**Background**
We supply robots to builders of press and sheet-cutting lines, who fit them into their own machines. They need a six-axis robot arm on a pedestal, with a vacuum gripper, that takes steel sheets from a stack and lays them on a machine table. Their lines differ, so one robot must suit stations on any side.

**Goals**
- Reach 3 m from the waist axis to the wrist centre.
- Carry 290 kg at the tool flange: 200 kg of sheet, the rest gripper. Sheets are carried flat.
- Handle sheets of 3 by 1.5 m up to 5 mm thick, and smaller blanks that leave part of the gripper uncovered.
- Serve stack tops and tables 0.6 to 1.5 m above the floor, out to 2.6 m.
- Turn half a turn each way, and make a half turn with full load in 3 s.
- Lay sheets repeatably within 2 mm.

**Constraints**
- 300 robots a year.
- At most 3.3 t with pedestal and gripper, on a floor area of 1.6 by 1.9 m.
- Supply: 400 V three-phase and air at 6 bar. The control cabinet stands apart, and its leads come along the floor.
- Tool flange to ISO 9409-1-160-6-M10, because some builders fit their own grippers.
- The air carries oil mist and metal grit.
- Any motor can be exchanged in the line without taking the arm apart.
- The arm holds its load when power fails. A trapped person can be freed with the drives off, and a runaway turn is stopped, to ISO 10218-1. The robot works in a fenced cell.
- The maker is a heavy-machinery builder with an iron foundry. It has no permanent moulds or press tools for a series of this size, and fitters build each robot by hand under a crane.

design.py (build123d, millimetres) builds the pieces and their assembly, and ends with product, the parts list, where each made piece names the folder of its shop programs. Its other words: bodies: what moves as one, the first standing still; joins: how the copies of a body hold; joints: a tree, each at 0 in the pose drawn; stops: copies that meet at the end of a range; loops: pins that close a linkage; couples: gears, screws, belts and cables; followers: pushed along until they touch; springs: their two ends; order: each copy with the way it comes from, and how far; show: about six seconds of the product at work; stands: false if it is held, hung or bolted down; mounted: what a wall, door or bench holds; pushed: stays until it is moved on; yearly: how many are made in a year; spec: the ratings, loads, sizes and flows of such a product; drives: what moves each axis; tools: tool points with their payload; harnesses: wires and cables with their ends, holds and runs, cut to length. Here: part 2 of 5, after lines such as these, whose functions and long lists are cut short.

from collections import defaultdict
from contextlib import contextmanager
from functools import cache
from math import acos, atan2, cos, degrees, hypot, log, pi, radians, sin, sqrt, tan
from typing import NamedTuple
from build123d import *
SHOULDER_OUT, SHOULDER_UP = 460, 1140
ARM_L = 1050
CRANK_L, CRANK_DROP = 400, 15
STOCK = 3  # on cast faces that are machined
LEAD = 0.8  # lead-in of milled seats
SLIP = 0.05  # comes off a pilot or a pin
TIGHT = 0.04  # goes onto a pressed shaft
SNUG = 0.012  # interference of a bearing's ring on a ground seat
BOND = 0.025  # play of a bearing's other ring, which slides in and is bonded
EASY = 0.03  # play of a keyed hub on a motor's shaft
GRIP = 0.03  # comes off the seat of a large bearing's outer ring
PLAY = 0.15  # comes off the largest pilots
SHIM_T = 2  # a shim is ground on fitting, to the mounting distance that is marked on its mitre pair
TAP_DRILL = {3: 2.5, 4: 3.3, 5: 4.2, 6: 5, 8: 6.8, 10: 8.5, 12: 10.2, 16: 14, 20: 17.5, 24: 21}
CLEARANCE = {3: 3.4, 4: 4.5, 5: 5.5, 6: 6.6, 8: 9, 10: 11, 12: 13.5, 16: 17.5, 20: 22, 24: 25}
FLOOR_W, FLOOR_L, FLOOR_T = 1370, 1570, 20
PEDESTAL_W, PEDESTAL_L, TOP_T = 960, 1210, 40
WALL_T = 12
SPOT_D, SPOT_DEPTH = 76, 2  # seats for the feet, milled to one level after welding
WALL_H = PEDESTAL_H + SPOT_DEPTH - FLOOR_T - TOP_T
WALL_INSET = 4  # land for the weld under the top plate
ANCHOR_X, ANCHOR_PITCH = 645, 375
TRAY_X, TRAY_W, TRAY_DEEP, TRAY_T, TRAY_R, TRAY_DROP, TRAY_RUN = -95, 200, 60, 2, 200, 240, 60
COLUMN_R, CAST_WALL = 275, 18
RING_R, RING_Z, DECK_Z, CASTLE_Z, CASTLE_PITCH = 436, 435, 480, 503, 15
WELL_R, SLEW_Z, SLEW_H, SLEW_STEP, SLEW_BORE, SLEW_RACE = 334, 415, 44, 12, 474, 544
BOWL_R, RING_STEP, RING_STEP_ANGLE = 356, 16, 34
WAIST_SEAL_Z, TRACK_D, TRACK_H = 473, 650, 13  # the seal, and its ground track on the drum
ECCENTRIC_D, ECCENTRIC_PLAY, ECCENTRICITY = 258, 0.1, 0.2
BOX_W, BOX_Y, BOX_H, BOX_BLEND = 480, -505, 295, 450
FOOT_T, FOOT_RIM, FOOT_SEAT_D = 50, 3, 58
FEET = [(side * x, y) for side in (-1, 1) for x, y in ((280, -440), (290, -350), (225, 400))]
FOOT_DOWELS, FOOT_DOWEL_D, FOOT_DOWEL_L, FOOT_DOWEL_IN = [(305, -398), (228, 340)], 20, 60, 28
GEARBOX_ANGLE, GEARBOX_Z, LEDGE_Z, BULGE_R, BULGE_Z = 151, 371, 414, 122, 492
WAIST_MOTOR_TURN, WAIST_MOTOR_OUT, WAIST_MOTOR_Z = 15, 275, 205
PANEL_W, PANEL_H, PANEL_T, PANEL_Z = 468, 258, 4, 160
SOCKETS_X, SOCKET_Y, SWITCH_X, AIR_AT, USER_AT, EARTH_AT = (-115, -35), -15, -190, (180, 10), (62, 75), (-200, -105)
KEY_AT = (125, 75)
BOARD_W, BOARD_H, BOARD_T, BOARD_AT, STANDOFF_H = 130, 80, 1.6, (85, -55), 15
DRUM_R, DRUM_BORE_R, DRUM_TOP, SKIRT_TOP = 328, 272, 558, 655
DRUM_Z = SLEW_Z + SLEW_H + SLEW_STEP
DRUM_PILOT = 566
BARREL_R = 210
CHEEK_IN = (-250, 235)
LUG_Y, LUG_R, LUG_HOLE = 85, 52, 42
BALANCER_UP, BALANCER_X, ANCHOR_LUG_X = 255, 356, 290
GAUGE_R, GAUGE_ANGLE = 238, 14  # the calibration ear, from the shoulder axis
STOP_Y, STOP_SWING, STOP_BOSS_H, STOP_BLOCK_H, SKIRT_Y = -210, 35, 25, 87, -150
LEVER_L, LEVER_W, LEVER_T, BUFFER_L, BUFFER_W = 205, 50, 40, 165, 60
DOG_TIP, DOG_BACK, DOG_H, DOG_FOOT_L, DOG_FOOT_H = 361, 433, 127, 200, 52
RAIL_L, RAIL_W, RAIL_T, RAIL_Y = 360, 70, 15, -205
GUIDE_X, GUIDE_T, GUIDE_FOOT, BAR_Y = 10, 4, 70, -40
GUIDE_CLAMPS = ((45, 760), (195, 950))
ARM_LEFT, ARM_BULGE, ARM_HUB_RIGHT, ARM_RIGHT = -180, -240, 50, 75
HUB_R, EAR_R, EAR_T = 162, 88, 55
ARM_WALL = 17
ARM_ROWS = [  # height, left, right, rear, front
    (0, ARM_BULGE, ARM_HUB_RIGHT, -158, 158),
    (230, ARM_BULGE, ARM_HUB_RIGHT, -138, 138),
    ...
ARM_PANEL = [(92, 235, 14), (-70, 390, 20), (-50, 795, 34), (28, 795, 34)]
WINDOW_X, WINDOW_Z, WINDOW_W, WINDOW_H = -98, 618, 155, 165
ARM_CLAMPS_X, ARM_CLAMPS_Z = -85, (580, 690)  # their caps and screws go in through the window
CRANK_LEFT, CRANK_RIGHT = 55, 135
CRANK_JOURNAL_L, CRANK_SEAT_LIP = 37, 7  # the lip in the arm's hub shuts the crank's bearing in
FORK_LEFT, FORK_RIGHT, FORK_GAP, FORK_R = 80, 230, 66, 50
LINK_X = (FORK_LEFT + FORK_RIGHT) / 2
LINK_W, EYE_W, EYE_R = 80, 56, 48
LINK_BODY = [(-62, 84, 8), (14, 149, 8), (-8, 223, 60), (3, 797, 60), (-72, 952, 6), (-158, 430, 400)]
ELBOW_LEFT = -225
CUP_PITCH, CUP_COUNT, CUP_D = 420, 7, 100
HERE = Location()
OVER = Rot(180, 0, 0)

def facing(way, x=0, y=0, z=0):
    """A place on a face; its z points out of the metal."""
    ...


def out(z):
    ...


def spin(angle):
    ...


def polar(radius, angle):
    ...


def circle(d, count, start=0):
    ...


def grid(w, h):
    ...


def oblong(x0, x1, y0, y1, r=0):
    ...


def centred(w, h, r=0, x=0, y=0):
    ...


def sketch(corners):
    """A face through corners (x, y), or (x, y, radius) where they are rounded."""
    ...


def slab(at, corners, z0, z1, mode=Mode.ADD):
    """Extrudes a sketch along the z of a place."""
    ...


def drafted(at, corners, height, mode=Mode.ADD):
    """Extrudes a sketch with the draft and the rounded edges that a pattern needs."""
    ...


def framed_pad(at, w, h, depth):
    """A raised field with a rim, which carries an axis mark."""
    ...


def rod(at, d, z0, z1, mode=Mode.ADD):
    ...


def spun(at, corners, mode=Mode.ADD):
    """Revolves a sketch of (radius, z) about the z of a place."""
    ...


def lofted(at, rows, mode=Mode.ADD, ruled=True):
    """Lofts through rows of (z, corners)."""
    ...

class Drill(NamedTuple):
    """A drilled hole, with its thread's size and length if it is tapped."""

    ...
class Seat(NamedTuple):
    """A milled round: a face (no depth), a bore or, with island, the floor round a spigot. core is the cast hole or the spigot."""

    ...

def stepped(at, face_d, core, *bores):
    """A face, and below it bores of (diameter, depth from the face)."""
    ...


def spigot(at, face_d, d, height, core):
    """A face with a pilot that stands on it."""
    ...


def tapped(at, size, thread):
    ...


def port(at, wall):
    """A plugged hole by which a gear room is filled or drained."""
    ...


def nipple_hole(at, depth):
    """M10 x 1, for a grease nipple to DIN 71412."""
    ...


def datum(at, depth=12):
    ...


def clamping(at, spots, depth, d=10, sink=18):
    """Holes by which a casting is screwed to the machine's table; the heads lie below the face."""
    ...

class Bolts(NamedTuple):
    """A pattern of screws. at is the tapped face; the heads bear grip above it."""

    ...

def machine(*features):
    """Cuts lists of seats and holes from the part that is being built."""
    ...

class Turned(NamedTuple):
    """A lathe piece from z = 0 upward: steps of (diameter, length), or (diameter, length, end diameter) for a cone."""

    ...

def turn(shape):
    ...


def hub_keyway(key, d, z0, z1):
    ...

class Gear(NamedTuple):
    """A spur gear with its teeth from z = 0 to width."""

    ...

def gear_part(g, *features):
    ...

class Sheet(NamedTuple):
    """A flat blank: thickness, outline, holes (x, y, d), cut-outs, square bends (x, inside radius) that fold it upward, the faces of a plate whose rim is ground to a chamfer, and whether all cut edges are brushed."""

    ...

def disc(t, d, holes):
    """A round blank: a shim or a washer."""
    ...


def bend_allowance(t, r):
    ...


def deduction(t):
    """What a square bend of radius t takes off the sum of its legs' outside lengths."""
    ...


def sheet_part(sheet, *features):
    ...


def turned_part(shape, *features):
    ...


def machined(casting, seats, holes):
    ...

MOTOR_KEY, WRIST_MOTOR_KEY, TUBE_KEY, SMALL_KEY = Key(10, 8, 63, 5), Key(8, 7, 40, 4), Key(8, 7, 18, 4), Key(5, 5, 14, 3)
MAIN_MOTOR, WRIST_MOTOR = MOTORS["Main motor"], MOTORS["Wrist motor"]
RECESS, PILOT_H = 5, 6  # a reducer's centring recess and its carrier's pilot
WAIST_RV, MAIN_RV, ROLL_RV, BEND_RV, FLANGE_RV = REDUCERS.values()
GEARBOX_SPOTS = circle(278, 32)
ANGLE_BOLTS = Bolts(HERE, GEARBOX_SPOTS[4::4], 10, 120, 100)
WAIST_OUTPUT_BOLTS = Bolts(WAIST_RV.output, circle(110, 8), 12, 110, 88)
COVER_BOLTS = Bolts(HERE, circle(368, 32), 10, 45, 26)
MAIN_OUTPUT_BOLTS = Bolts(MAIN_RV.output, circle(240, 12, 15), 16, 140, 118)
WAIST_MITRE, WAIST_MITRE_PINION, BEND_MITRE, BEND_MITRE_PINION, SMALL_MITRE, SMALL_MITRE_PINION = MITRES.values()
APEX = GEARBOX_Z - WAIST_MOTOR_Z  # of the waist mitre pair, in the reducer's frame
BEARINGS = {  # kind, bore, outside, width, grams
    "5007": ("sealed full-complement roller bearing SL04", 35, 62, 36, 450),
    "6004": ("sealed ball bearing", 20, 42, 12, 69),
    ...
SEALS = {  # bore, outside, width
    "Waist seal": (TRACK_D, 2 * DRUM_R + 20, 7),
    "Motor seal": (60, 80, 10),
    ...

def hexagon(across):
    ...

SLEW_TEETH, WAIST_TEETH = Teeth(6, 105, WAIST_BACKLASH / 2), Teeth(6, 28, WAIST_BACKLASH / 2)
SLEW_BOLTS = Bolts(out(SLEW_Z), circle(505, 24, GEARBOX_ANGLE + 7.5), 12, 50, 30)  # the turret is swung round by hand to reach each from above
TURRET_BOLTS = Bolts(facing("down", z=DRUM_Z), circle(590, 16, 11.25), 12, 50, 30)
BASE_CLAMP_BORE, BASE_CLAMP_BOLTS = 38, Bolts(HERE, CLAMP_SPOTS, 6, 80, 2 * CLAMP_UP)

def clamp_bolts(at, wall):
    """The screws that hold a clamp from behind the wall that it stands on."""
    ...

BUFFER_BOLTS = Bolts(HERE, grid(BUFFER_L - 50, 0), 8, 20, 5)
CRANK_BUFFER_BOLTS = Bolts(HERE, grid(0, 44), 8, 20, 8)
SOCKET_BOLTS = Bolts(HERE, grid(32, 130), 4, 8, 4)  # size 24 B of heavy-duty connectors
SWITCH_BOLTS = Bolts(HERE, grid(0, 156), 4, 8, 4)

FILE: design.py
VENT_BOLTS, VENT_MOUTH = Bolts(HERE, grid(0, 30), 4, 8, 4), facing("right", 66, 0, 13)


def make_vent_valve():
    with BuildPart() as part:
        slab(HERE, centred(18, 40, 4), 0, VENT_BOLTS.grip)
        rod(HERE, 16, 0, 22)
        rod(VENT_MOUTH, 13, -84, 0)
        slab(VENT_MOUTH, hexagon(19), -52, -8)
        machine(VENT_BOLTS.holes())
    return part.part


EJECTOR_BOLTS = Bolts(HERE, grid(130, 0), 6, 16, 6)
STEM_L, TEE_UP = 57, 22


def make_ejector():
    with BuildPart() as part:
        slab(HERE, centred(146, 90, 4), 0, 6)
        slab(HERE, centred(112, 90, 3), 6, 30)
        for x in (-38, 0, 38):
            slab(HERE, centred(34, 84, 3, x=x), 30, 128)
            rod(Pos(x, 15), 22, 128, 150)
        machine(EJECTOR_BOLTS.holes())
    return part.part


def make_stem():
    """A spring plunger with a tee for the vacuum line on top, or an elbow where the line ends; rod and tee rise 25 beside the beam."""
    with BuildPart() as part:
        rod(HERE, 16, 0, 12)
        slab(HERE, centred(9, 9), 12, TEE_UP + 6)
        slab(HERE, hexagon(24), -8, 0)
        spun(HERE, [(0, -8), *[(10 - 2 * (k % 2), -8 - 3 * k) for k in range(15)], (0, -50)])
        slab(HERE, hexagon(19), -STEM_L, -50)
        rod(HERE, 12, -STEM_L - 10, -STEM_L)
    return part.part


def make_cup_plate():
    with BuildPart() as part:
        spun(HERE, [(6, 0), (16, 0), (18, -6), (CUP_D / 2 - 4, -8), (CUP_D / 2 - 2, -13), (6, -13)])
    return part.part


def make_cup_lip():
    r = CUP_D / 2
    with BuildPart() as part:
        spun(HERE, [(6, -13), (r - 4, -13), (r, -23), (r - 2, -23), (r - 12, -17), (6, -17)])  # drawn without its cleats
    return part.part


# ================================================================ pedestal
ANCHORS = [(side * ANCHOR_X, k * ANCHOR_PITCH) for side in (-1, 1) for k in range(-2, 3)]
FOOT_BOLTS = Bolts(HERE, FEET, 24, 90, FOOT_T + 4)
FLOOR_PLATE = Sheet(FLOOR_T, centred(FLOOR_W, FLOOR_L, 10), [(x, y, CLEARANCE[20]) for x, y in ANCHORS], [centred(760, 1000, 60)], broken=("up",))  # opening
TOP_PLATE = Sheet(TOP_T, centred(PEDESTAL_W, PEDESTAL_L, 4), [(0, 0, 400)], broken=("up", "down"))  # opening
TOP_PLATE_SEATS = [Seat(Pos(x, y, TOP_T), SPOT_D, SPOT_DEPTH, above=1) for x, y in FEET]
TOP_PLATE_JIG = [Drill(Pos(x, y, TOP_T), 9, TOP_T) for x, y in circle(470, 6)]  # for clamping, under the base
TOP_PLATE_HOLES = FOOT_BOLTS.seen(out(TOP_T - SPOT_DEPTH)).threads(TOP_T - SPOT_DEPTH)
TOP_PLATE_DOWELS = [Drill(Pos(x, y, TOP_T), FOOT_DOWEL_D, FOOT_DOWEL_IN + SPOT_DEPTH) for x, y in FOOT_DOWELS]  # blind, so that no pin drops into the pedestal
SIDE_WALL = Sheet(WALL_T, centred(PEDESTAL_L - 2 * WALL_INSET, WALL_H), broken=("up",))
END_WALL = Sheet(WALL_T, centred(PEDESTAL_W - 2 * (WALL_INSET + WALL_T), WALL_H))
TRAY_BEND = bend_allowance(TRAY_T, TRAY_R)
TRAY_H, TRAY_OUT = TRAY_DROP + TRAY_R + TRAY_T, TRAY_RUN + TRAY_R + TRAY_T
TRAY_FLOOR = Sheet(TRAY_T, oblong(0, TRAY_DROP + TRAY_BEND + TRAY_RUN, -TRAY_W / 2, TRAY_W / 2), bends=[(TRAY_DROP + TRAY_BEND / 2, TRAY_R)], brushed=True)
TRAY_SIDE = Sheet(
    TRAY_T,
    [(0, TRAY_H), (0, 0, TRAY_R + TRAY_T), (TRAY_OUT, 0), (TRAY_OUT, TRAY_DEEP, 3), (TRAY_DEEP, TRAY_DEEP, TRAY_R - TRAY_DEEP), (TRAY_DEEP, TRAY_H, 3)],
    windows=[centred(8, 32, 3, x, TRAY_H - 35 - 70 * k) for x in (18, 42) for k in range(4)],
    brushed=True,
)


def make_floor_plate():
    return sheet_part(FLOOR_PLATE)


def make_top_plate():
    return sheet_part(TOP_PLATE, TOP_PLATE_SEATS, TOP_PLATE_JIG + TOP_PLATE_HOLES + TOP_PLATE_DOWELS)


def make_foot_pin(relieved):
    """Pressed into the pedestal; the base slips over it. The diamond pin is relieved along x, toward the round one."""
    r = (FOOT_DOWEL_D + (GRIP if relieved else SNUG)) / 2
    with BuildPart() as part:
        spun(HERE, [(0, 0), (r - 2, 0), (r, 2), (r, FOOT_DOWEL_L - 2), (r - 2, FOOT_DOWEL_L), (0, FOOT_DOWEL_L)])
        for s in (-1, 1) * relieved:
            slab(HERE, [(0, -15), (s * 15, -15), (s * 15, 15), (0, 15), (s * 7.5, 0)], FOOT_DOWEL_IN + SPOT_DEPTH + 1, FOOT_DOWEL_L, Mode.SUBTRACT)
    return part.part


def make_side_wall():
    return sheet_part(SIDE_WALL)


def make_end_wall():
    return sheet_part(END_WALL)


def make_tray_floor():
    return sheet_part(TRAY_FLOOR)


def make_tray_side():
    return sheet_part(TRAY_SIDE)


# ================================================================ base and waist drive
SIDE = facing("right")  # sketches on it are (y, z), and run along x
END = facing("rear")  # sketches on it are (x, z), and run along -y
GEARBOX_AT = Pos(*polar(SLEW_TEETH.r + WAIST_TEETH.r, GEARBOX_ANGLE))
GEARBOX = GEARBOX_AT * out(GEARBOX_Z) * spin(-90 - WAIST_MOTOR_TURN) * OVER  # z down, x toward the motor
# The eccentric ring is bonded to the reducer's pilot. Turning both by one screw hole changes the play by 0.03 at most, 0.29 in all; drawn at mid setting.
# It is set on a turn-over stand, with the slewing ring screwed down, the reducer on top under four screws, and a gauge on the rocked turret.
ECCENTRIC_AT = GEARBOX_AT * out(GEARBOX_Z) * spin(GEARBOX_ANGLE + 90) * OVER * Pos(-ECCENTRICITY, 0)
MOTOR_APEX = Plane((0, 0, APEX), x_dir=(0, -1, 0), z_dir=(1, 0, 0)).location
WAIST_MOTOR_AT = MOTOR_APEX * out(WAIST_MOTOR_OUT)
CASTLES = [a for k in range(360 // CASTLE_PITCH) if abs((a := (k + 0.5) * CASTLE_PITCH) - GEARBOX_ANGLE) > 18]
CASTLE_HOLES = {a: Drill(Pos(*polar(RING_R - 28, a), CASTLE_Z), TAP_DRILL[12], CASTLE_Z - RING_Z + 1, 12, 20) for a in CASTLES}  # for the range stops
DOG_HALF = round((DOG_BACK - DOG_TIP) * tan(radians(STOP_SWING)), 1)
DOG_FOOT = [(s * x, y, 8) for s in (1, -1) for x, y in ((DOG_FOOT_L / 2, DOG_TIP - 11), (DOG_FOOT_L / 2, DOG_BACK - 10), (DOG_HALF, DOG_BACK))[::s]]
DOG_BOLTS = Bolts(HERE, [(x, y + DOG_TIP + 26) for x, y in grid(DOG_FOOT_L - 42, 30)], 16, 80, DOG_FOOT_H - 2)
PANEL_AT = facing("rear", 0, BOX_Y, PANEL_Z)
PANEL_BOLTS = Bolts(HERE, [(x, y) for x in (-222, 0, 222) for y in (-119, 119)], 6, 16, PANEL_T)
BASE_CLAMP = Pos(20, -285, 16 + CAST_WALL) * spin(90)  # reached through the panel's opening
ANGLE_TIE = WAIST_MOTOR_AT * facing("front", 50, MAIN_MOTOR.side / 2 + 2, -11) * spin(-25)
TIE_BOLTS = Bolts(HERE, [(0, 0)], 5, 12, 3)
WAIST_WINDOW = spin(194) * facing("right", COLUMN_R, 0, 272)  # for the motor's cables
BASE_SEATS = {
    "feet": [Seat(facing("down", x, y), 80) for x, y in FEET] + stepped(ECCENTRIC_AT, WAIST_RV.flange_d + 4, 212, (ECCENTRIC_D, WAIST_RV.body_l + 1)),
    "deck": spigot(out(SLEW_Z), SLEW_RACE + 4, SLEW_BORE - PLAY, RECESS, 420) + [Seat(out(DECK_Z), SEALS["Waist seal"][1], DECK_Z - WAIST_SEAL_Z, 2 * WELL_R, above=BULGE_Z - DECK_Z + 1)],
}
GEARBOX_HOLES = [(GEARBOX * Pos(x, y)) for x, y in GEARBOX_SPOTS]
WELL_PORTS = [port(GEARBOX_AT * Pos(*polar(92, GEARBOX_ANGLE), BULGE_Z), 16)]
BASE_HOLES = (
    [Drill(Pos(x, y, FOOT_T), CLEARANCE[24], FOOT_T) for x, y in FEET]
    + [Drill(p, TAP_DRILL[10], LEDGE_Z - GEARBOX_Z + 1 if hypot(p.position.X, p.position.Y) > RING_R else 28, 10, 23) for p in GEARBOX_HOLES]
    + list(CASTLE_HOLES.values())
    + SLEW_BOLTS.threads()
    + DOG_BOLTS.seen(out(CASTLE_Z)).threads()
    + WELL_PORTS
    + PANEL_BOLTS.seen(PANEL_AT).threads()
    + [tapped(p * OVER, BASE_CLAMP_BOLTS.size, CAST_WALL) for p in BASE_CLAMP_BOLTS.seen(BASE_CLAMP).places(-CAST_WALL)]
)
BASE_DATUMS = [datum(facing("rear", 0, -RING_R, DECK_Z - 14))] + [Drill(facing("down", x, y, 6), FOOT_DOWEL_D + SLIP, FOOT_T + FOOT_RIM - 4) for x, y in FOOT_DOWELS]


@cache
def base_casting():
    half, inner = BOX_W / 2, COLUMN_R - CAST_WALL
    web = [(BOX_Y + 4, BOX_H - 10), (BOX_Y + 4, BOX_H + 2), (-318, BOX_H + 2, 105), (-318, RING_Z + 20), (-100, RING_Z + 20), (-100, BOX_H - 10)]
    with BuildPart(mode=Mode.PRIVATE) as room:
        spun(HERE, [(0, 0), (inner, 0), (inner, 378, 30), (210, 378), (210, SLEW_Z + 20), (0, SLEW_Z + 20)])
        slab(END, oblong(CAST_WALL - half, half - CAST_WALL, 34, BOX_H - CAST_WALL, 12), 100, -BOX_Y - 22)
        slab(PANEL_AT, centred(PANEL_W - 36, PANEL_H - 40, 12), -30, 1)
        rod(GEARBOX_AT, 2 * (180 + CAST_WALL), -1, SLEW_Z - 5, Mode.SUBTRACT)
    with BuildPart() as part:
        spun(HERE, [(0, 10), (COLUMN_R, 10), (COLUMN_R, 330, 110), (BOWL_R, 398, 30), (BOWL_R, RING_Z, 8), (RING_R, RING_Z, 4), (RING_R, DECK_Z), (0, DECK_Z)])
        relief = Plane.XZ * sketch(oblong(BOWL_R + 0.5, RING_R + 20, RING_Z - 30, RING_Z + RING_STEP, 6))
        add(spin(270 - RING_STEP_ANGLE) * Solid.revolve(relief, 2 * RING_STEP_ANGLE, Axis.Z), mode=Mode.SUBTRACT)
        slab(END, oblong(-half, half, 16, BOX_H, 8), 100, -BOX_Y)
        for x in (-half + 0.5, -8, half - 16.5):
            slab(SIDE, web, x, x + 16)
        for s in (-1, 1):
            with BuildPart(mode=Mode.PRIVATE) as feet:
                slab(HERE, [(s * 200, -482, 10), (s * 318, -482, 30), (s * 340, -320, 160), (s * 250, -110, 10), (s * 200, -110, 10)], 6, FOOT_T + FOOT_RIM)
                slab(HERE, [(s * 40, 240, 10), (s * 180, 160, 10), (s * 300, 420, 48), (s * 185, 480, 48)], 6, FOOT_T + FOOT_RIM)
                fillet(feet.edges().group_by(Axis.Z)[-1], 8)
            add(feet.part)
            slab(spin(-s * 24) * SIDE, [(260, FOOT_T - 5), (425, FOOT_T - 5), (330, 200, 150), (335, 385), (260, 385)], -9, 9)
            slab(HERE, [(s * (half - 0.5), -290), (s * (half + 0.3), -150, BOX_BLEND), (s * 263.5, -76), (s * (half - 0.5), -76)], 18, BOX_H + 80)  # the box's side flows into the column
        for x, y in FEET:
            rod(Pos(x, y), 66, -STOCK, 8)
            spun(Pos(x, y, FOOT_T), [(0, 0), (FOOT_SEAT_D / 2 - 3, 0), (FOOT_SEAT_D / 2, FOOT_RIM + 1), (0, FOOT_RIM + 1)], Mode.SUBTRACT)
        for a in CASTLES:
            with BuildPart(mode=Mode.PRIVATE) as castle:
                slab(spin(a) * SIDE, [(-38, DECK_Z - 1), (38, DECK_Z - 1), (30, CASTLE_Z - 2, 5), (-30, CASTLE_Z - 2, 5)], RING_R - 55, RING_R + 1)
                rod(HERE, 2 * RING_R, RING_Z, CASTLE_Z + 1, Mode.INTERSECT)
            add(castle.part)
            rod(CASTLE_HOLES[a].at, 42, -3, 0)
        slab(HERE, DOG_FOOT, DECK_Z - 1, CASTLE_Z)  # pad for the stop dog
        rod(GEARBOX_AT, 360, 0, GEARBOX_Z + 2, Mode.SUBTRACT)
        ledge = WAIST_RV.flange_d / 2
        spun(GEARBOX_AT, [(0, GEARBOX_Z - STOCK), (ledge, GEARBOX_Z - STOCK), (ledge, LEDGE_Z, 4), (BULGE_R + 2, LEDGE_Z, 4), (BULGE_R, BULGE_Z, 10), (0, BULGE_Z)])
        seat, pilot = SLEW_RACE / 2 - 2, SLEW_BORE / 2 + STOCK
        spun(out(SLEW_Z), [(0, RECESS + STOCK), (pilot, RECESS + STOCK), (pilot, STOCK), (seat, STOCK), (seat + 2, -44, 8), (WELL_R, -13, 6), (WELL_R, 100), (0, 100)], Mode.SUBTRACT)
        rod(GEARBOX_AT, 2 * ledge - 2, GEARBOX_Z - 1, SLEW_Z - 5)
        spun(GEARBOX_AT, [(0, GEARBOX_Z - 10), (106, GEARBOX_Z - 10), (106, DECK_Z - 4, 6), (0, DECK_Z - 4)], Mode.SUBTRACT)
        add(room.part, mode=Mode.SUBTRACT)
        slab(WAIST_WINDOW, centred(90, 56, 20), -70, 40, Mode.SUBTRACT)
    return part.part


def make_base():
    return machined(base_casting(), BASE_SEATS, BASE_HOLES + BASE_DATUMS)


ECCENTRIC_RING = Turned([(ECCENTRIC_D - ECCENTRIC_PLAY, WAIST_RV.body_l)], [(WAIST_RV.body_d - 0.5, WAIST_RV.body_l)])  # before its bore is ground off centre


def make_eccentric_ring():
    with BuildPart() as part:
        turn(ECCENTRIC_RING)
        rod(Pos(ECCENTRICITY, 0), WAIST_RV.body_d, 0, WAIST_RV.body_l, Mode.SUBTRACT)
    return part.part


ANGLE_FACE = out(WAIST_RV.flange_t) * OVER
# The mitre pinion runs in a cartridge, in two opposed taper rollers that its nut preloads; a shim sets the mesh.
PINION_FRONT, PINION_REAR, PINION_NUT = (to for _, to in WAIST_MITRE_PINION.hub[:3])
SHIM_Z, PINION_FIT_D, PINION_FIT_L, PINION_FLANGE_D, PINION_FLANGE_T = 245, 110, 76, 140, 14  # from the apex
PINION_BOLTS = Bolts(out(SHIM_Z), circle(126, 6), 6, 30, SHIM_T + PINION_FLANGE_T)
ANGLE_SEATS = {
    "reducer": spigot(ANGLE_FACE, WAIST_RV.flange_d, WAIST_RV.body_d - SLIP, RECESS, 220),
    "motor": stepped(WAIST_MOTOR_AT, 270, 100, (MAIN_MOTOR.pilot, 5), (PINION_FLANGE_D + 6, WAIST_MOTOR_OUT - SHIM_Z), (PINION_FIT_D, WAIST_MOTOR_OUT - SHIM_Z + PINION_FIT_L)),
}
ANGLE_PORTS = [port(out(APEX + 68), 13), port(facing("left", -78, 0, 134), 20)]
ANGLE_HOLES = ANGLE_PORTS + [Drill(p, CLEARANCE[10], 38) for p in ANGLE_BOLTS.places(ANGLE_BOLTS.grip)] + MAIN_MOTOR.bolts.seen(WAIST_MOTOR_AT).threads(22) + TIE_BOLTS.seen(ANGLE_TIE).threads()
ANGLE_HOLES += PINION_BOLTS.seen(MOTOR_APEX).threads()


@cache
def angle_housing_casting():
    top, foot, pilot = WAIST_RV.flange_t, ANGLE_BOLTS.grip, WAIST_RV.body_d / 2 + STOCK
    rim = top - RECESS - STOCK
    with BuildPart() as part:
        spun(HERE, [(0, rim), (pilot, rim), (pilot, top - STOCK), (149, top - STOCK), (149, top + 9), (154, top + 11), (153, foot, 3), (80, foot, 20), (68, APEX + 68, 45), (0, APEX + 68)])
        spun(MOTOR_APEX, [(0, 0), (64, 0), (68, 165, 80), (90, 210, 20), (90, WAIST_MOTOR_OUT - 10), (0, WAIST_MOTOR_OUT - 10)])
        slab(WAIST_MOTOR_AT, centred(MAIN_MOTOR.side + 4, MAIN_MOTOR.side + 4, 16), -22, STOCK)
        slab(END, oblong(60, WAIST_MOTOR_OUT - 20, top + 16, APEX - 40), -30, 30)
        spun(HERE, [(0, rim), (110, rim), (106, top + 12, 6), (60, top + 14, 10), (55, APEX + 55, 34), (0, APEX + 55)], Mode.SUBTRACT)
        rod(MOTOR_APEX, 100, 0, WAIST_MOTOR_OUT + STOCK, Mode.SUBTRACT)
    return part.part


def make_angle_housing():
    return machined(angle_housing_casting(), ANGLE_SEATS, ANGLE_HOLES)


WAIST_PINION = Gear(WAIST_TEETH, Turned([(WAIST_TEETH.tip_d, 47)], [(WAIST_RV.pilot, 47)]))
WAIST_PINION_HOLES = WAIST_OUTPUT_BOLTS.within(WAIST_RV.output * OVER).threads()
SLEEVE_L = WAIST_MOTOR_OUT - 6 - PINION_NUT
MOTOR_SLEEVE = Turned([(SEALS["Motor seal"][0], SLEEVE_L)], [(MAIN_MOTOR.shaft_d + EASY, SLEEVE_L)])  # couples the motor to the pinion
PINION_MOUTH = SHIM_Z + PINION_BOLTS.grip
PINION_CARTRIDGE = Turned(
    [(94, SHIM_Z + SHIM_T - PINION_FIT_L - PINION_FRONT), (PINION_FIT_D - BOND, PINION_FIT_L), (PINION_FLANGE_D, PINION_FLANGE_T)],
    [(68 - SNUG, 19), (62, PINION_REAR - PINION_FRONT - 38), (68 - SNUG, 19), (76, PINION_MOUTH - PINION_REAR - 10), (SEALS["Motor seal"][1], 10)],
)
PINION_CARTRIDGE_HOLES = PINION_BOLTS.within(out(PINION_FRONT)).holes()
MESH_SHIM = disc(SHIM_T, PINION_FLANGE_D, [*PINION_BOLTS.cuts(), (0, 0, PINION_FIT_D + 1)])


def make_waist_pinion():
    return gear_part(WAIST_PINION, WAIST_PINION_HOLES)


def make_pinion_cartridge():
    return turned_part(PINION_CARTRIDGE, PINION_CARTRIDGE_HOLES)


def make_mesh_shim():
    return sheet_part(MESH_SHIM)


def make_motor_sleeve():
    with BuildPart() as part:
        turn(MOTOR_SLEEVE)
        hub_keyway(MOTOR_KEY, MAIN_MOTOR.shaft_d, 0, MOTOR_SLEEVE.length)
    return part.part


BOARD_SPOTS = grid(BOARD_W - 10, BOARD_H - 10)
PANEL = Sheet(
    PANEL_T,
    centred(PANEL_W, PANEL_H, 5),
    PANEL_BOLTS.cuts() + [(BOARD_AT[0] + x, BOARD_AT[1] + y, CLEARANCE[3]) for x, y in BOARD_SPOTS],
    [centred(36, 110, 2, x, SOCKET_Y) for x in SOCKETS_X] + [centred(18, 30, 2, SWITCH_X)],
    brushed=True,
)
PANEL_HOLES = (
    [hole for x in SOCKETS_X for hole in SOCKET_BOLTS.seen(Pos(x, SOCKET_Y, PANEL_T)).threads(PANEL_T)]
    + SWITCH_BOLTS.seen(Pos(SWITCH_X, 0, PANEL_T)).threads(PANEL_T)
    + [tapped(Pos(*EARTH_AT, PANEL_T), 6, PANEL_T)]
    + [Drill(Pos(*at, PANEL_T), 19, PANEL_T + 3, 20, PANEL_T) for at in (AIR_AT, USER_AT, KEY_AT)]  # M20 x 1
)


def make_connector_panel():
    return sheet_part(PANEL, PANEL_HOLES)


def make_brake_board():
    return sheet_part(Sheet(BOARD_T, centred(BOARD_W, BOARD_H), [(x, y, 3.2) for x, y in BOARD_SPOTS]))


# ================================================================ turret
LEFT_DRIVE = facing("left", ARM_LEFT - MAIN_RV.carrier_l, SHOULDER_OUT, SHOULDER_UP)
RIGHT_DRIVE = facing("right", CRANK_RIGHT + MAIN_RV.carrier_l, SHOULDER_OUT, SHOULDER_UP)
ANCHOR_LUG = facing("right", ANCHOR_LUG_X, SHOULDER_OUT, SHOULDER_UP + BALANCER_UP)
STOP_PIVOT = Pos(0, STOP_Y)
STOP_BOSS = STOP_PIVOT * out(DRUM_TOP + STOP_BOSS_H)
STOP_BLOCK_W, STOP_BLOCK_L, STOP_BLOCK_OUT, STOP_PIN_D, STOP_PIN_END, STOP_PIN_IN = 40, 100, 95, 30, 24, 40
STOPS_AT = [STOP_PIVOT * spin(s * STOP_SWING) * Pos(s * (LEVER_W / 2 + BUFFER_W + STOP_BLOCK_W / 2), -STOP_BLOCK_OUT) for s in (-1, 1)]
STOP_BLOCK_HOLES = [Drill(Pos(0, y, STOP_BLOCK_H), CLEARANCE[12], STOP_BLOCK_H) for y in (36, 10)]
RAIL_BOLTS = Bolts(HERE, [tuple((at * hole.at).position)[:2] for at in STOPS_AT for hole in STOP_BLOCK_HOLES], 12, 120, STOP_BLOCK_H + RAIL_T)
GUIDE_AT = Pos(GUIDE_X + GUIDE_FOOT, 0, DRUM_TOP) * spin(180)
GUIDE_BOLTS = Bolts(HERE, [(16, -BAR_Y), (44, -BAR_Y)], 8, 20, GUIDE_T)
CHEEK_TIES = [facing("left", -314, 385, 830) * spin(147), facing("right", 314, 385, 830) * spin(33)]
LIFTING_PADS = {148: 24, 32: 24, 204: 16, -24: 16}  # angle: how far each stands off the drum
BARREL_JIG = [hole for at, s in ((LEFT_DRIVE, -1), (RIGHT_DRIVE, 1)) for hole in clamping(at, circle(372, 8, s * 39.4), 118, 11, 22)]
DRUM_PORTS = [Drill(Pos(*polar(302, a), DRUM_TOP), TAP_DRILL[12], DRUM_TOP - DRUM_Z + STOCK, 12, 16) for a in (67.5, 90, 112.5, 247.5, 270, 292.5)]  # plugged once the casting is machined
DRUM_JIG = DRUM_PORTS + [Drill(hole.at * out(DRUM_Z - DRUM_TOP) * OVER, 22, 6) for hole in DRUM_PORTS]
DRUM_JIG += [Drill(Pos(s * x, BAR_Y, DRUM_TOP), 9, 30) for s in (-1, 1) for x in (100, 130, 160, 190)]
NIPPLE_Z, NIPPLE_IN = 542, 16
DRUM_NIPPLES = [nipple_hole(spin(a) * facing("right", DRUM_R, 0, NIPPLE_Z), NIPPLE_IN + 2) for a in (141, 208)]  # they grease the slewing ring's teeth
GAUGE_EAR = LEFT_DRIVE * spin(-GAUGE_ANGLE) * Pos(0, GAUGE_R, -44)
TURRET_DATUMS = [datum(facing("rear", s * 22, -DRUM_R - 4, 540)) for s in (-1, 1)] + [Drill(GAUGE_EAR, 22, 24), Drill(STOP_BOSS, STOP_PIN_END, STOP_PIN_IN + 2)]
TURRET_SEATS = {
    "drum": spigot(facing("down", z=DRUM_Z), 2 * DRUM_R + 4, DRUM_PILOT - PLAY, RECESS, 2 * DRUM_BORE_R),
    "track": [Seat(facing("down", z=DRUM_Z), 2 * DRUM_R + 4, TRACK_H, TRACK_D, 1.5, True, 0)],
    "left": [Seat(LEFT_DRIVE, MAIN_RV.flange_d + 4, 0, 334), Seat(LEFT_DRIVE, MAIN_RV.body_d, 42, 334, LEAD, above=0)],
    "right": [Seat(RIGHT_DRIVE, MAIN_RV.flange_d + 4, 0, 334), Seat(RIGHT_DRIVE, MAIN_RV.body_d, 42, 334, LEAD, above=0)] + stepped(ANCHOR_LUG, 70, 0, (40, 56)),
}

TURRET_HOLES = (
    TURRET_BOLTS.threads()
    + [hole for at in (LEFT_DRIVE, RIGHT_DRIVE) for hole in COVER_BOLTS.seen(at).threads()]
    + BARREL_JIG
    + DRUM_JIG
    + DRUM_NIPPLES
    + [Drill(Pos((hole.at * Pos(0, DRUM_Z - NIPPLE_Z, -NIPPLE_IN)).position) * OVER, 8, NIPPLE_Z - DRUM_Z) for hole in DRUM_NIPPLES]
    + RAIL_BOLTS.seen(out(DRUM_TOP)).threads()
    + GUIDE_BOLTS.seen(GUIDE_AT).threads()
    + [hole for at in CHEEK_TIES for hole in TIE_BOLTS.seen(at).threads()]
    + [tapped(spin(a) * facing("right", DRUM_R + h, 0, 585), 16, 20) for a, h in LIFTING_PADS.items()]  # for the lifting brackets
)


@cache
def turret_skin(inset):
    """The turret's outer body: round on the drum, drawn out forward toward the shoulder."""
    r = DRUM_R - 3 - inset
    with BuildPart() as skin:
        slab(HERE, [(-r, -r, r - 1), (r, -r, r - 1), (r, 900), (-r, 900)], DRUM_TOP - 10, 1400)
        slab(Pos(0, -95, DRUM_TOP) * Rot(-50, 0, 0), [(-r, -1200), (r, -1200), (r, r, r - 1), (-r, r, r - 1)], -600, 1600, Mode.INTERSECT)
        slab(END, [(r + 4, 600), (r + 40, 600), (r + 40, 1410), (r - 62, 1410)], -910, DRUM_R, Mode.SUBTRACT)  # the right cheek leans in, under the balancer
    return skin.part


def cheek(side):
    """One ribbed cheek; only the left has the lifting eye."""
    front = [(640, 1060), (632, 960, 90), (215, 668, 90), (205, DRUM_TOP - 5)]
    foot = [(-235, DRUM_TOP - 5), (-235, SKIRT_TOP), (-165, SKIRT_TOP, 40)]
    if side < 0:
        rear = [(85, 850, 190), (92, 1050, 90), (LUG_Y - 40, SHOULDER_UP - 28), (LUG_Y + 40, SHOULDER_UP + 30), (185, SHOULDER_UP - 2, 70), (300, 1200)]
    else:
        rear = [(105, 890, 300), (268, 1215)]
    pockets = [
        [(-128, 655, 5), (-10, 748, 8), (-10, 575, 8), (-128, 575, 8)],
        oblong(8, 122, 575, 728, 8),
        [(8, 744, 4), (122, 744, 8), (122, 828, 8), (85, 828, 8), (8, 760, 4)],
        [(138, 575, 8), (185, 575, 8), (200, 682, 20), (265, 728, 4), (138, 728, 8)],
        [(138, 744, 8), (288, 744, 8), (405, 828, 4), (138, 828, 8)],
        [(138, 844, 8), (428, 844, 8), (510, 905, 4), (300, 925, 8), (152, 925, 8)],
        [(165, 941, 8), (335, 941, 6), (232, 1075, 6)],
    ]
    x0, x1 = sorted((CHEEK_IN[side > 0], side * 340))
    with BuildPart(mode=Mode.PRIVATE) as hollows:
        for pocket in pockets:
            slab(SIDE, pocket, x0 - 1, x1 + 1)
        add(turret_skin(CAST_WALL + 2), mode=Mode.INTERSECT)
    with BuildPart() as part:
        slab(SIDE, front + foot + rear, x0, x1)
        if side < 0:
            rod(SIDE * Pos(LUG_Y, SHOULDER_UP), 2 * LUG_R, x0, x1)
        add(turret_skin(0), mode=Mode.INTERSECT)
        rim = [e for f in part.faces() if abs(f.normal_at().X) < 0.001 and f.center().Z > SKIRT_TOP - 1 for e in f.edges()]
        outer = [e for e in rim if abs(e.center().X - CHEEK_IN[side > 0]) > 1 and abs(e.tangent_at(0.5).X) < 0.99]
        fillet([e for e in outer if side < 0 or e.center().Z > SKIRT_TOP + e.center().Y], 8)
        if side < 0:
            rod(SIDE * Pos(LUG_Y, SHOULDER_UP), LUG_HOLE, x0, x1, Mode.SUBTRACT)
            slab(SIDE, [(112, 960, 8), (150, 960, 8), (222, 1105, 8), (112, 1085, 8)], x1 - 48, x1, Mode.SUBTRACT)
        add(hollows.part, mode=Mode.SUBTRACT)
        slab(SIDE, [(140, 672, 6), (190, 672, 6), (235, 726, 4), (140, 726, 6)], x0, x1, Mode.SUBTRACT)  # way out for the motor's cables
    return part.part


@cache
def turret_casting():
    with BuildPart(mode=Mode.PRIVATE) as skirt:
        rod(HERE, 2 * DRUM_R - 10, DRUM_TOP - 5, SKIRT_TOP - 1)
        slab(HERE, oblong(-DRUM_R, DRUM_R, -DRUM_R, SKIRT_Y), DRUM_TOP - 5, SKIRT_TOP, Mode.INTERSECT)
        wing = [tuple((STOPS_AT[1] * Pos(STOP_BLOCK_W / 2, y)).position)[:2] for y in (STOP_BLOCK_OUT, -STOP_BLOCK_L / 2)]  # it backs the stop block
        wing.append((wing[-1][0], -DRUM_R))
        slab(HERE, wing + [(-x, y) for x, y in wing[::-1]], DRUM_Z, SKIRT_TOP, Mode.SUBTRACT)
        slab(HERE, centred(RAIL_L + 16, 2 * DRUM_R), DRUM_TOP + STOP_BLOCK_H - 3, SKIRT_TOP, Mode.SUBTRACT)
        for s in (-1, 1):
            slab(HERE, [(s * 138, SKIRT_Y + 6), (s * 268, SKIRT_Y + 6), (s * 200, -232, 16)], DRUM_TOP + 2, SKIRT_TOP - 32, Mode.SUBTRACT)
    with BuildPart() as part:
        pilot, foot = DRUM_PILOT / 2 + STOCK, DRUM_Z - STOCK
        spun(HERE, [(DRUM_BORE_R, foot - RECESS), (pilot, foot - RECESS), (pilot, foot), (DRUM_R, foot), (DRUM_R, DRUM_TOP, 2), (DRUM_BORE_R, DRUM_TOP, 4)])
        add([cheek(-1), cheek(1), skirt.part])
        slab(HERE, centred(570, 60, y=BAR_Y), DRUM_TOP - 30, DRUM_TOP)
        slab(HERE, [(-240, SKIRT_Y), (-150, -250), (0, -292), (150, -250), (240, SKIRT_Y)], DRUM_TOP - 30, DRUM_TOP)  # carries the stop
        spun(STOP_BOSS, [(0, 0), (30, 0), (38, -STOP_BOSS_H), (0, -STOP_BOSS_H)])
        for s in (-1, 1):
            slab(END, centred(36, 60, 3, s * 22, 524), DRUM_R - 10, DRUM_R + 4)  # zero marks
        for at in (LEFT_DRIVE, RIGHT_DRIVE):
            spun(at, [(0, -117), (BARREL_R, -117, 6), (BARREL_R, STOCK + 4, 4), (0, STOCK + 4)])
        slab(ANCHOR_LUG, [(-75, -70), (75, -70), (34, 42, 30), (-34, 42, 30)], -55, -24)
        rod(ANCHOR_LUG, 66, -30, STOCK)
        slab(LEFT_DRIVE * spin(-GAUGE_ANGLE), [(-52, 195), (52, 195), (0, 290, 24)], -66, -44)  # calibration ear
        for at in (LEFT_DRIVE, RIGHT_DRIVE):
            rim = MAIN_RV.flange_d / 2 + 3
            spun(at, [(0, -120), (173, -120), (173, -44), (167, -40), (167, STOCK), (rim, STOCK), (rim + 6, 60), (0, 60)], Mode.SUBTRACT)
        slab(END, [(CHEEK_IN[0] - 5, 1072), (-170, 1072, 4), (-170, 1050, 4), (-195, 1040), (CHEEK_IN[0] - 5, 940)], -125, -70)  # the arm's back stop
        for a, h in LIFTING_PADS.items():
            slab(spin(a) * SIDE, oblong(-22, 22, DRUM_TOP + 2, 660, 8), DRUM_R - 22, DRUM_R + h)
        framed_pad(spin(178) * facing("right", DRUM_R + 4, 0, 626), 110, 42, 22)
        slab(spin(172) * facing("right", DRUM_R, 0, 582), centred(50, 34, 4), -40, 5, Mode.SUBTRACT)  # drains the cheek's lowest pocket
        for at in CHEEK_TIES:
            slab(at, oblong(-12, 34, -13, 13, 6), -20, 0)
    return part.part


def make_turret():
    return machined(turret_casting(), TURRET_SEATS, TURRET_HOLES + TURRET_DATUMS)


# The dog on the base's front carries the waist's stop lever from one block to the other, and stops the turret just past 180 degrees each way.
# The blow goes from the blocks straight into the turret's wings. Lever, pin and dog bear 100 kN at the dog, 2.5 times the drive's peak.
# The dog meets a buffer over its whole height. The two pads take 0.9 kJ unharmed, the loaded robot at 35 degrees a second; the cabinet's safety
# module, which is apart from the controller, brakes an axis that nears its end faster. After a harder blow, pads, lever, dog and screws are renewed.
STOP_SQUEEZE = 8  # degrees that each buffer gives
STOP_RANGE = [-STOP_SQUEEZE, 2 * STOP_SWING + STOP_SQUEEZE]
RAIL = Sheet(RAIL_T, centred(RAIL_L, RAIL_W, 12, y=RAIL_Y), brushed=True)
RAIL_HOLES = [Drill(p, CLEARANCE[12], RAIL_T) for p in RAIL_BOLTS.places(RAIL_T)]
RAIL_PIN_HOLE = [Drill(STOP_PIVOT * out(RAIL_T), STOP_PIN_END, RAIL_T + 2)]
STOP_PIN = Turned([(STOP_PIN_END - SLIP, STOP_PIN_IN + 4), (STOP_PIN_D - 2 * SLIP, LEVER_T + 1), (44, STOP_BLOCK_H - STOP_BOSS_H - LEVER_T - 5), (STOP_PIN_END - SLIP, RAIL_T)])
DOG_SEATS = {"foot": [Seat(facing("down", y=DOG_TIP + 30), DOG_FOOT_L + 30)], "screws": DOG_BOLTS.sinks(DOG_FOOT_H - DOG_BOLTS.grip)}
STOP_LEVER = Sheet(LEVER_T, oblong(-LEVER_W / 2, LEVER_W / 2, -LEVER_L, STOP_PIN_D))
BUFFERS_AT = [facing(way, s * LEVER_W / 2, BUFFER_L / 2 - LEVER_L, LEVER_T / 2) for way, s in (("left", -1), ("right", 1))]
STOP_LEVER_BORE = [Seat(out(LEVER_T), STOP_PIN_D, LEVER_T + 0.5, 0, LEAD, above=0)]
STOP_LEVER_HOLES = [hole for at in BUFFERS_AT for hole in BUFFER_BOLTS.seen(at).threads()]


def guide_flat(y, z):
    """Where a point of the upright guide lies in its blank."""
    return GUIDE_FOOT + z - DRUM_TOP - deduction(GUIDE_T), -y


GUIDE_CLAMPS_AT = [facing("left", GUIDE_X, *at) * spin(turned) for at, turned in zip(GUIDE_CLAMPS, (90, 0))]
GUIDE = Sheet(
    GUIDE_T,
    [(0, 10, 4), (0, 70, 4), (*guide_flat(-70, 900), 90), (*guide_flat(120, 1000), 90), (*guide_flat(225, 1000), 10), (*guide_flat(225, 880), 20), (*guide_flat(110, 620), 30), (*guide_flat(-10, 600), 8)],
    [(*guide_flat(p.position.Y, p.position.Z), CLEARANCE[6]) for at in GUIDE_CLAMPS_AT for p in clamp_bolts(at, GUIDE_T).places()] + GUIDE_BOLTS.cuts() + [(*guide_flat(55, 850), 80)],
    bends=[(GUIDE_FOOT - deduction(GUIDE_T) / 2, GUIDE_T)],
    brushed=True,
)


@cache
def stop_dog_casting():
    with BuildPart() as part:
        drafted(out(-STOCK), DOG_FOOT, DOG_FOOT_H + STOCK)
        drafted(out(DOG_FOOT_H), [(0, DOG_TIP - 3, 6), (DOG_HALF - 2, DOG_BACK - 6, 6), (2 - DOG_HALF, DOG_BACK - 6, 6)], DOG_H - DOG_FOOT_H)
    return part.part


def make_stop_dog():
    return machined(stop_dog_casting(), DOG_SEATS, DOG_BOLTS.holes())


def make_stop_block():
    return sheet_part(Sheet(STOP_BLOCK_H, centred(STOP_BLOCK_W, STOP_BLOCK_L)), STOP_BLOCK_HOLES)


def make_stop_pin():
    return turned_part(STOP_PIN)


def make_stop_lever():
    return sheet_part(STOP_LEVER, STOP_LEVER_BORE, STOP_LEVER_HOLES)


def make_turret_rail():
    return sheet_part(RAIL, RAIL_HOLES, RAIL_PIN_HOLE)


def make_cable_guide():
    return sheet_part(GUIDE)


COVER_RIM, COVER_PAD = 33, 60  # from the turret's face
COVER_SEATS = {
    "motor": stepped(out(COVER_PAD), 280, 68, (MAIN_MOTOR.pilot, 5), (80, 18)),
    "screws": COVER_BOLTS.sinks(COVER_RIM - COVER_BOLTS.grip),
    "reducer": spigot(out(MAIN_RV.flange_t) * OVER, MAIN_RV.flange_d + 4, MAIN_RV.body_d - SLIP, RECESS, 300),
}
COVER_THREADS = [Drill(p, TAP_DRILL[12], 40, 12, 23) for p in MAIN_MOTOR.bolts.places(COVER_PAD)]
COVER_PORTS = [port(Pos(0, -140, COVER_PAD - 8), 28), port(Pos(-126, 55, 42), 18)]
COVER_HOLES = (
    [Drill(p, CLEARANCE[10], COVER_RIM - MAIN_RV.flange_t) for p in COVER_BOLTS.places(COVER_RIM)]
    + COVER_THREADS
    + [tapped(Pos(32 * k, 122, COVER_PAD - 12), 8, 12) for k in range(-2, 3)]
    + COVER_PORTS
)


@cache
def shoulder_cover_casting():
    r, face, pilot = MAIN_RV.flange_d / 2, MAIN_RV.flange_t - STOCK, MAIN_RV.body_d / 2 + STOCK
    with BuildPart() as part:
        spun(HERE, [(0, 24), (148, 24, 5), (152, face - RECESS), (pilot - 0.5, face - RECESS), (pilot, face), (r, face), (r - 1, COVER_RIM, 2), (168, COVER_RIM, 3), (164, 42, 4), (0, 42)])
        lofted(HERE, [(40, centred(204, 204, 18)), (COVER_PAD + STOCK, centred(200, 200, 16))])
        lofted(HERE, [(40, centred(184, 44, 9, y=118)), (COVER_PAD - 12, centred(182, 42, 8, y=118))])
        drafted(out(40), centred(36, 150, 6, x=126), 6)  # field for the reducer's plate
        drafted(out(40), [(-112, -94, 5), (-112, -112, 5), (-6, -156, 5), (14, -140, 5), (14, -94, 5)], 9)  # rib to the drain plug
        spun(Pos(0, -140), [(0, 40), (21, 40), (19, COVER_PAD - 8, 3), (0, COVER_PAD - 8)])
        spun(HERE, [(0, 20), (35.5, 20), (34, COVER_PAD + STOCK), (0, COVER_PAD + STOCK)], Mode.SUBTRACT)
    return part.part


def make_shoulder_cover():
    return machined(shoulder_cover_casting(), COVER_SEATS, COVER_HOLES)


# ================================================================ lower arm, crank and rear link
def on_front_wall(z):
    """A place inside the arm's front wall, with x along the arm."""
    below, above = next(pair for pair in zip(ARM_ROWS, ARM_ROWS[1:]) if pair[1][0] > z)
    slope = (above[4] - below[4]) / (above[0] - below[0])
    return Plane((ARM_CLAMPS_X, below[4] + slope * (z - below[0]), z), x_dir=(0, slope, 1), z_dir=(0, -1, slope)).location * out(ARM_WALL + 3)


def on_rear_wall(x, z):
    """A place on the arm's back, with y along the arm."""
    below, above = next(pair for pair in zip(ARM_ROWS, ARM_ROWS[1:]) if pair[1][0] > z)
    slope = (above[3] - below[3]) / (above[0] - below[0])
    return Plane((x, below[3] + slope * (z - below[0]), z), x_dir=(1, 0, 0), z_dir=(0, -1, slope)).location


ARM_CLAMPS_AT = [on_front_wall(z) for z in ARM_CLAMPS_Z]
EARS = [facing("left", ARM_LEFT, 0, ARM_L), facing("right", ARM_RIGHT, 0, ARM_L)]
EAR_SEAT, EAR_SEAL, EAR_CORE = 41, 52, 102
EAR_BORES = [(BEARINGS["32016"][2] - GRIP, EAR_SEAT), (SEALS["Ear seal"][1], EAR_SEAL)]
# Grease enters between each elbow bearing and its inner seal, passes the rollers and lifts the outer seal's lip
EAR_NIPPLES = [nipple_hole(facing("front", x, ARM_ROWS[-1][4], ARM_L - 36), 12) for x in (ARM_LEFT + EAR_SEAT + 3, ARM_RIGHT - EAR_SEAT - 3)]
EAR_GREASE_WAYS = [Drill(hole.at * out(-hole.depth), 4, 34) for hole in EAR_NIPPLES]
HUB_POCKET = 15  # the hubs of arm and crank are blind behind it, and close the reducers' grease rooms
CRANK_BUFFER_AT = facing("right", ARM_HUB_RIGHT, -100, 378)
WINDOW_BOLTS = Bolts(on_rear_wall(-192, WINDOW_Z), grid(0, 36), 8, 16, 0)
ARM_JIG = [
    hole for hub, ear in zip((facing("left", ARM_LEFT), facing("right", ARM_HUB_RIGHT)), EARS) for hole in clamping(hub, circle(208, 4), 42) + clamping(ear, circle(150, 2), EAR_T + 2, 8)
]
# The crank's bearing floats along its seat and aligns itself as the turret's cheeks tilt. It bears 81 kN at the elbow's peak, a quarter of its static rating.
ARM_SEATS = {
    "left": stepped(facing("left", ARM_LEFT), 306, 100, (MAIN_RV.pilot, PILOT_H + 1)) + stepped(EARS[0], 168, EAR_CORE, *EAR_BORES),
    "right": stepped(facing("right", ARM_HUB_RIGHT), 190, 144, (150 + BOND, CRANK_JOURNAL_L + 2)) + stepped(EARS[1], 168, EAR_CORE, *EAR_BORES),
}
ARM_HOLES = (
    MAIN_OUTPUT_BOLTS.seen(facing("left", ARM_LEFT - MAIN_RV.carrier_l)).threads()
    + ARM_JIG
    + EAR_NIPPLES
    + EAR_GREASE_WAYS
    + [hole for at in ARM_CLAMPS_AT for hole in clamp_bolts(at, ARM_WALL + 3).holes()]
    + [tapped(facing("rear", x, y, z), 12, 22) for x, y, z in ((-40, -102, 850), (-205, -139, 250))]
    + WINDOW_BOLTS.threads()
    + CRANK_BUFFER_BOLTS.seen(CRANK_BUFFER_AT).threads()
)
# The first lies in line with the turret's ear when the arm stands upright; the others take the elbow's gauge.
ARM_DATUMS = [datum(facing("left", ARM_BULGE - 3, *polar(GAUGE_R, 90 + GAUGE_ANGLE)))] + [datum(on_rear_wall(10, WINDOW_Z + s * 18), 10) for s in (-1, 1)]


@cache
def lower_arm_casting():
    w = ARM_WALL
    hub_left, hub_right = ARM_LEFT + 40, ARM_HUB_RIGHT - 38
    room = [(z, oblong(x0 + w + 5, min(x1, ARM_HUB_RIGHT + 5) - w, y0 + w, y1 - w, 12)) for z, x0, x1, y0, y1 in ARM_ROWS[2:5]]
    room = [(0, oblong(hub_left, hub_right, w - 158, 158 - w, 12)), (150, oblong(hub_left, hub_right, w - 145, 145 - w, 12)), (230, oblong(hub_left - 20, hub_right + 20, w - 138, 138 - w, 12)), (290, oblong(ARM_BULGE + w + 5, ARM_HUB_RIGHT - w, w - 136, 134 - w, 12))] + room
    with BuildPart() as part:
        lofted(HERE, [(z, oblong(*sizes, 20)) for z, *sizes in ARM_ROWS])
        slab(SIDE, [(-132, 200), (-10, 200), (-76, 372, 6), (-128, 372, 6)], ARM_BULGE - 3, ARM_BULGE + 20)  # pad for the calibration gauge
        slab(SIDE, oblong(-145, -98, 228, 268, 4), ARM_BULGE - 3, ARM_BULGE + 8, Mode.SUBTRACT)
        spun(facing("left", ARM_LEFT), [(0, -1), (BARREL_R + 10, -1, 6), (BARREL_R + 14, 70), (0, 70)], Mode.SUBTRACT)
        spun(SIDE, [(0, ARM_LEFT + 1), (HUB_R, ARM_LEFT + 1, 6), (HUB_R, ARM_HUB_RIGHT, 6), (0, ARM_HUB_RIGHT)])
        rod(SIDE, 300, ARM_LEFT - STOCK, 0)
        rod(SIDE, 184, 0, ARM_HUB_RIGHT + STOCK)
        spun(SIDE * Pos(0, ARM_L), [(0, ARM_LEFT + 2), (EAR_R, ARM_LEFT + 2, 5), (EAR_R, ARM_RIGHT - 2, 5), (0, ARM_RIGHT - 2)])
        rod(SIDE * Pos(0, ARM_L), 162, ARM_LEFT - STOCK, ARM_RIGHT + STOCK)
        slab(SIDE, ARM_PANEL, ARM_BULGE - 5, ARM_BULGE + 7, Mode.SUBTRACT)
        ears = (ARM_LEFT + EAR_T, ARM_RIGHT - EAR_T)
        lofted(HERE, room + [(950, oblong(ears[0] - 10, ears[1] + 10, w - 92, 84 - w, 12)), (975, oblong(ears[0] + 2, ears[1] - 2, w - 90, 82 - w, 12))], Mode.SUBTRACT)
        slab(END, [(ears[0], 878, 50), (ears[1], 878, 50), (ears[1], 1200), (ears[0], 1200)], 0, 200, Mode.SUBTRACT)
        slab(END, [(ears[0], 960, 20), (ears[1], 960, 20), (ears[1], 1200), (ears[0], 1200)], -200, 0, Mode.SUBTRACT)
        slab(END, [(hub_left, -200), (hub_right, -200), (hub_right, 25, 20), (hub_left, 25, 20)], -200, 200, Mode.SUBTRACT)
        slab(END, centred(WINDOW_W, WINDOW_H, 36, WINDOW_X, WINDOW_Z), 50, 200, Mode.SUBTRACT)
        for at in ARM_CLAMPS_AT:
            slab(at, centred(40, 90, 6), -10, 0)
        rod(SIDE, 100, ARM_LEFT - 5, ARM_LEFT + HUB_POCKET, Mode.SUBTRACT)
        rod(SIDE, 172, hub_right - CRANK_SEAT_LIP, hub_right + 1)
        rod(SIDE, 144, hub_right - CRANK_SEAT_LIP - 1, ARM_HUB_RIGHT + 5, Mode.SUBTRACT)
        rod(SIDE * Pos(0, ARM_L), EAR_CORE, ARM_LEFT - 5, ARM_RIGHT + 5, Mode.SUBTRACT)
    return part.part


def make_lower_arm():
    return machined(lower_arm_casting(), ARM_SEATS, ARM_HOLES + ARM_DATUMS)


PIN_AT = Pos(0, -CRANK_L, -CRANK_DROP)
PIN_RIGHT, PIN_LEFT = PIN_AT * facing("right", FORK_RIGHT), PIN_AT * facing("left", FORK_LEFT)
PIN_D, PIN_JOURNAL = 50, 40
PIN_SUNK = 14  # the pin's flange and its screws lie flush in the fork
PIN_BOLTS = Bolts(out(-PIN_SUNK), circle(64, 3), 6, 20, 8)
PIN_SEATS = stepped(PIN_RIGHT, 0, 44, (79, PIN_SUNK), (PIN_D, FORK_RIGHT - FORK_LEFT + 1))[1:]
CRANK_JIG = clamping(facing("right", CRANK_RIGHT), circle(180, 4), 42)
CRANK_SEATS = {
    "right": stepped(facing("right", CRANK_RIGHT), 306, 60, (MAIN_RV.pilot, PILOT_H + 1)) + PIN_SEATS,
    "left": spigot(facing("left", ARM_HUB_RIGHT), 124, 100 + TIGHT, CRANK_JOURNAL_L, 60),
}
CRANK_HOLES = MAIN_OUTPUT_BOLTS.seen(facing("right", CRANK_RIGHT + MAIN_RV.carrier_l)).threads() + PIN_BOLTS.seen(PIN_RIGHT).threads() + CRANK_JIG


def fork_end():
    """The gap and the cored hole of a fork that takes the rear link."""
    slab(PIN_AT, centred(FORK_GAP, 264, 12, x=LINK_X), -120, 53, Mode.SUBTRACT)
    rod(PIN_AT * SIDE, 44, FORK_LEFT - 1, FORK_RIGHT + 5, Mode.SUBTRACT)


@cache
def crank_casting():
    tip = -CRANK_L - FORK_R
    with BuildPart() as part:
        slab(SIDE, [(-110, 112), (-245, 48, 60), (tip, FORK_R - CRANK_DROP, FORK_R - 2), (tip, -FORK_R - CRANK_DROP, FORK_R - 2), (-245, -72, 60), (-110, -115)], CRANK_LEFT, FORK_RIGHT)
        plan = [(CRANK_LEFT + 1, -100), (CRANK_LEFT + 1, -165), (FORK_LEFT, -245, 10), (FORK_LEFT, tip - 1), (FORK_RIGHT, tip - 1), (FORK_RIGHT, -255, 30), (170, -222, 20), (CRANK_RIGHT - 10, -222, 10), (CRANK_RIGHT - 10, -100)]
        slab(HERE, plan, -150, 150, Mode.INTERSECT)
        spun(SIDE, [(0, CRANK_LEFT), (HUB_R, CRANK_LEFT, 5), (HUB_R, CRANK_RIGHT - 1, 5), (150, CRANK_RIGHT - 1), (150, CRANK_RIGHT + STOCK), (0, CRANK_RIGHT + STOCK)])
        spun(SIDE, [(58, CRANK_LEFT - 1), (144, CRANK_LEFT - 1), (140, CRANK_RIGHT - 40, 8), (60, CRANK_RIGHT - 40, 8)], Mode.SUBTRACT)
        spun(SIDE, [(0, ARM_HUB_RIGHT - CRANK_JOURNAL_L - STOCK), (53, ARM_HUB_RIGHT - CRANK_JOURNAL_L - STOCK), (53, ARM_HUB_RIGHT - STOCK), (57, ARM_HUB_RIGHT - STOCK), (57, CRANK_LEFT + 5), (0, CRANK_LEFT + 5)])
        rod(SIDE, 60, 0, CRANK_RIGHT - HUB_POCKET - CAST_WALL, Mode.SUBTRACT)
        rod(SIDE, 60, CRANK_RIGHT - HUB_POCKET, FORK_RIGHT, Mode.SUBTRACT)
        fork_end()
        slab(PIN_AT, centred(FORK_GAP, 264, 12, x=LINK_X), 0, 120, Mode.SUBTRACT)
    return part.part


def make_crank():
    return machined(crank_casting(), CRANK_SEATS, CRANK_HOLES)


LINK_SPOTS = [(-60, 677), (-75, 394), (-38, 168)]
LINK_SEATS = {way: [seat for z in (0, ARM_L) for seat in stepped(facing(way, s * EYE_W / 2, 0, z), 96, 58, (68 - GRIP, 19))] for way, s in (("left", -1), ("right", 1))}
LINK_HOLES = [Drill(facing("left", -LINK_W / 2, y, z), 11, LINK_W) for y, z in LINK_SPOTS]
LINK_NIPPLES = [nipple_hole(Rot(25, 0, 0) * facing("rear", y=-EYE_R), 22)]


@cache
def rear_link_casting():
    web = [(-46, -8), (42, -8), (8, 150, 40), (-12, 223, 60), (-2, 797, 60), (44, ARM_L), (-46, ARM_L + 6), (-154, 430, 400)]
    with BuildPart() as part:
        slab(SIDE, LINK_BODY, -LINK_W / 2, LINK_W / 2)
        chamfer(part.faces().filter_by(Axis.X).edges(), 4)
        slab(Pos(0, -1.5) * SIDE, LINK_BODY, -2, 2)  # the mould's seam
        slab(SIDE, web, 2 - EYE_W / 2, EYE_W / 2 - 2)
        for z in (0, ARM_L):
            eye = SIDE * Pos(0, z)
            rod(eye, 2 * EYE_R, 1 - EYE_W / 2, EYE_W / 2 - 1)
            rod(eye, 90, -EYE_W / 2 - STOCK, EYE_W / 2 + STOCK)
            rod(eye, 58, -LINK_W, LINK_W, Mode.SUBTRACT)
        slab(SIDE, [(20, 215), (-70, 215, 20), (-136, 430, 380), (-78, 780, 20), (20, 780)], -21, 21, Mode.SUBTRACT)  # open toward the arm
    return part.part


def make_rear_link():
    return machined(rear_link_casting(), LINK_SEATS, LINK_HOLES + LINK_NIPPLES)


PIN_SHANK = FORK_RIGHT - LINK_X - EYE_W / 2
LINK_PIN = Turned([(PIN_JOURNAL - BOND, EYE_W + 14), (PIN_D - SLIP, PIN_SHANK - PIN_SUNK), (78, PIN_BOLTS.grip)])  # slides through its cones, which its shoulder and cap shut in
LINK_PIN_AT = out(PIN_BOLTS.grip - PIN_SUNK - LINK_PIN.length)
# The cap bottoms on the pin, so that its screws don't load the taper rollers; its rim is faced on fitting to set their preload.
PIN_CAP = Turned([(PIN_D - SLIP, PIN_SHANK)], [(PIN_JOURNAL + BOND, 14), (10.5, PIN_SHANK - 14)])
PIN_CAP_BOLTS = Bolts(OVER, circle(26, 3), 6, 35, PIN_SHANK - 22)
PIN_CAP_SCREWS = PIN_CAP_BOLTS._replace(at=out(14))
PIN_CAP_SINKS = PIN_CAP_SCREWS.sinks(8)
LINK_PIN_HOLES = PIN_BOLTS.within(LINK_PIN_AT).holes() + PIN_CAP_BOLTS.threads()


def make_link_pin():
    return turned_part(LINK_PIN, LINK_PIN_HOLES)


def make_pin_cap():
    return turned_part(PIN_CAP, PIN_CAP_SCREWS.holes(), PIN_CAP_SINKS)


# ================================================================ elbow
CHEEKS = [facing("left", ELBOW_LEFT), facing("right", FORK_RIGHT)]
CAP_PILOT, CAP_IN, CAP_OUT, ELBOW_PIN_D = 130, 35, 17, 80
CAP_BOLTS = Bolts(HERE, circle(166, 14), 10, 30, 12)
TRUNNION_BOLTS = Bolts(HERE, circle(72, 8), 8, 25, 12)
YOKE_BOLT = Bolts(HERE, [(0, 0)], 10, 20, 4)
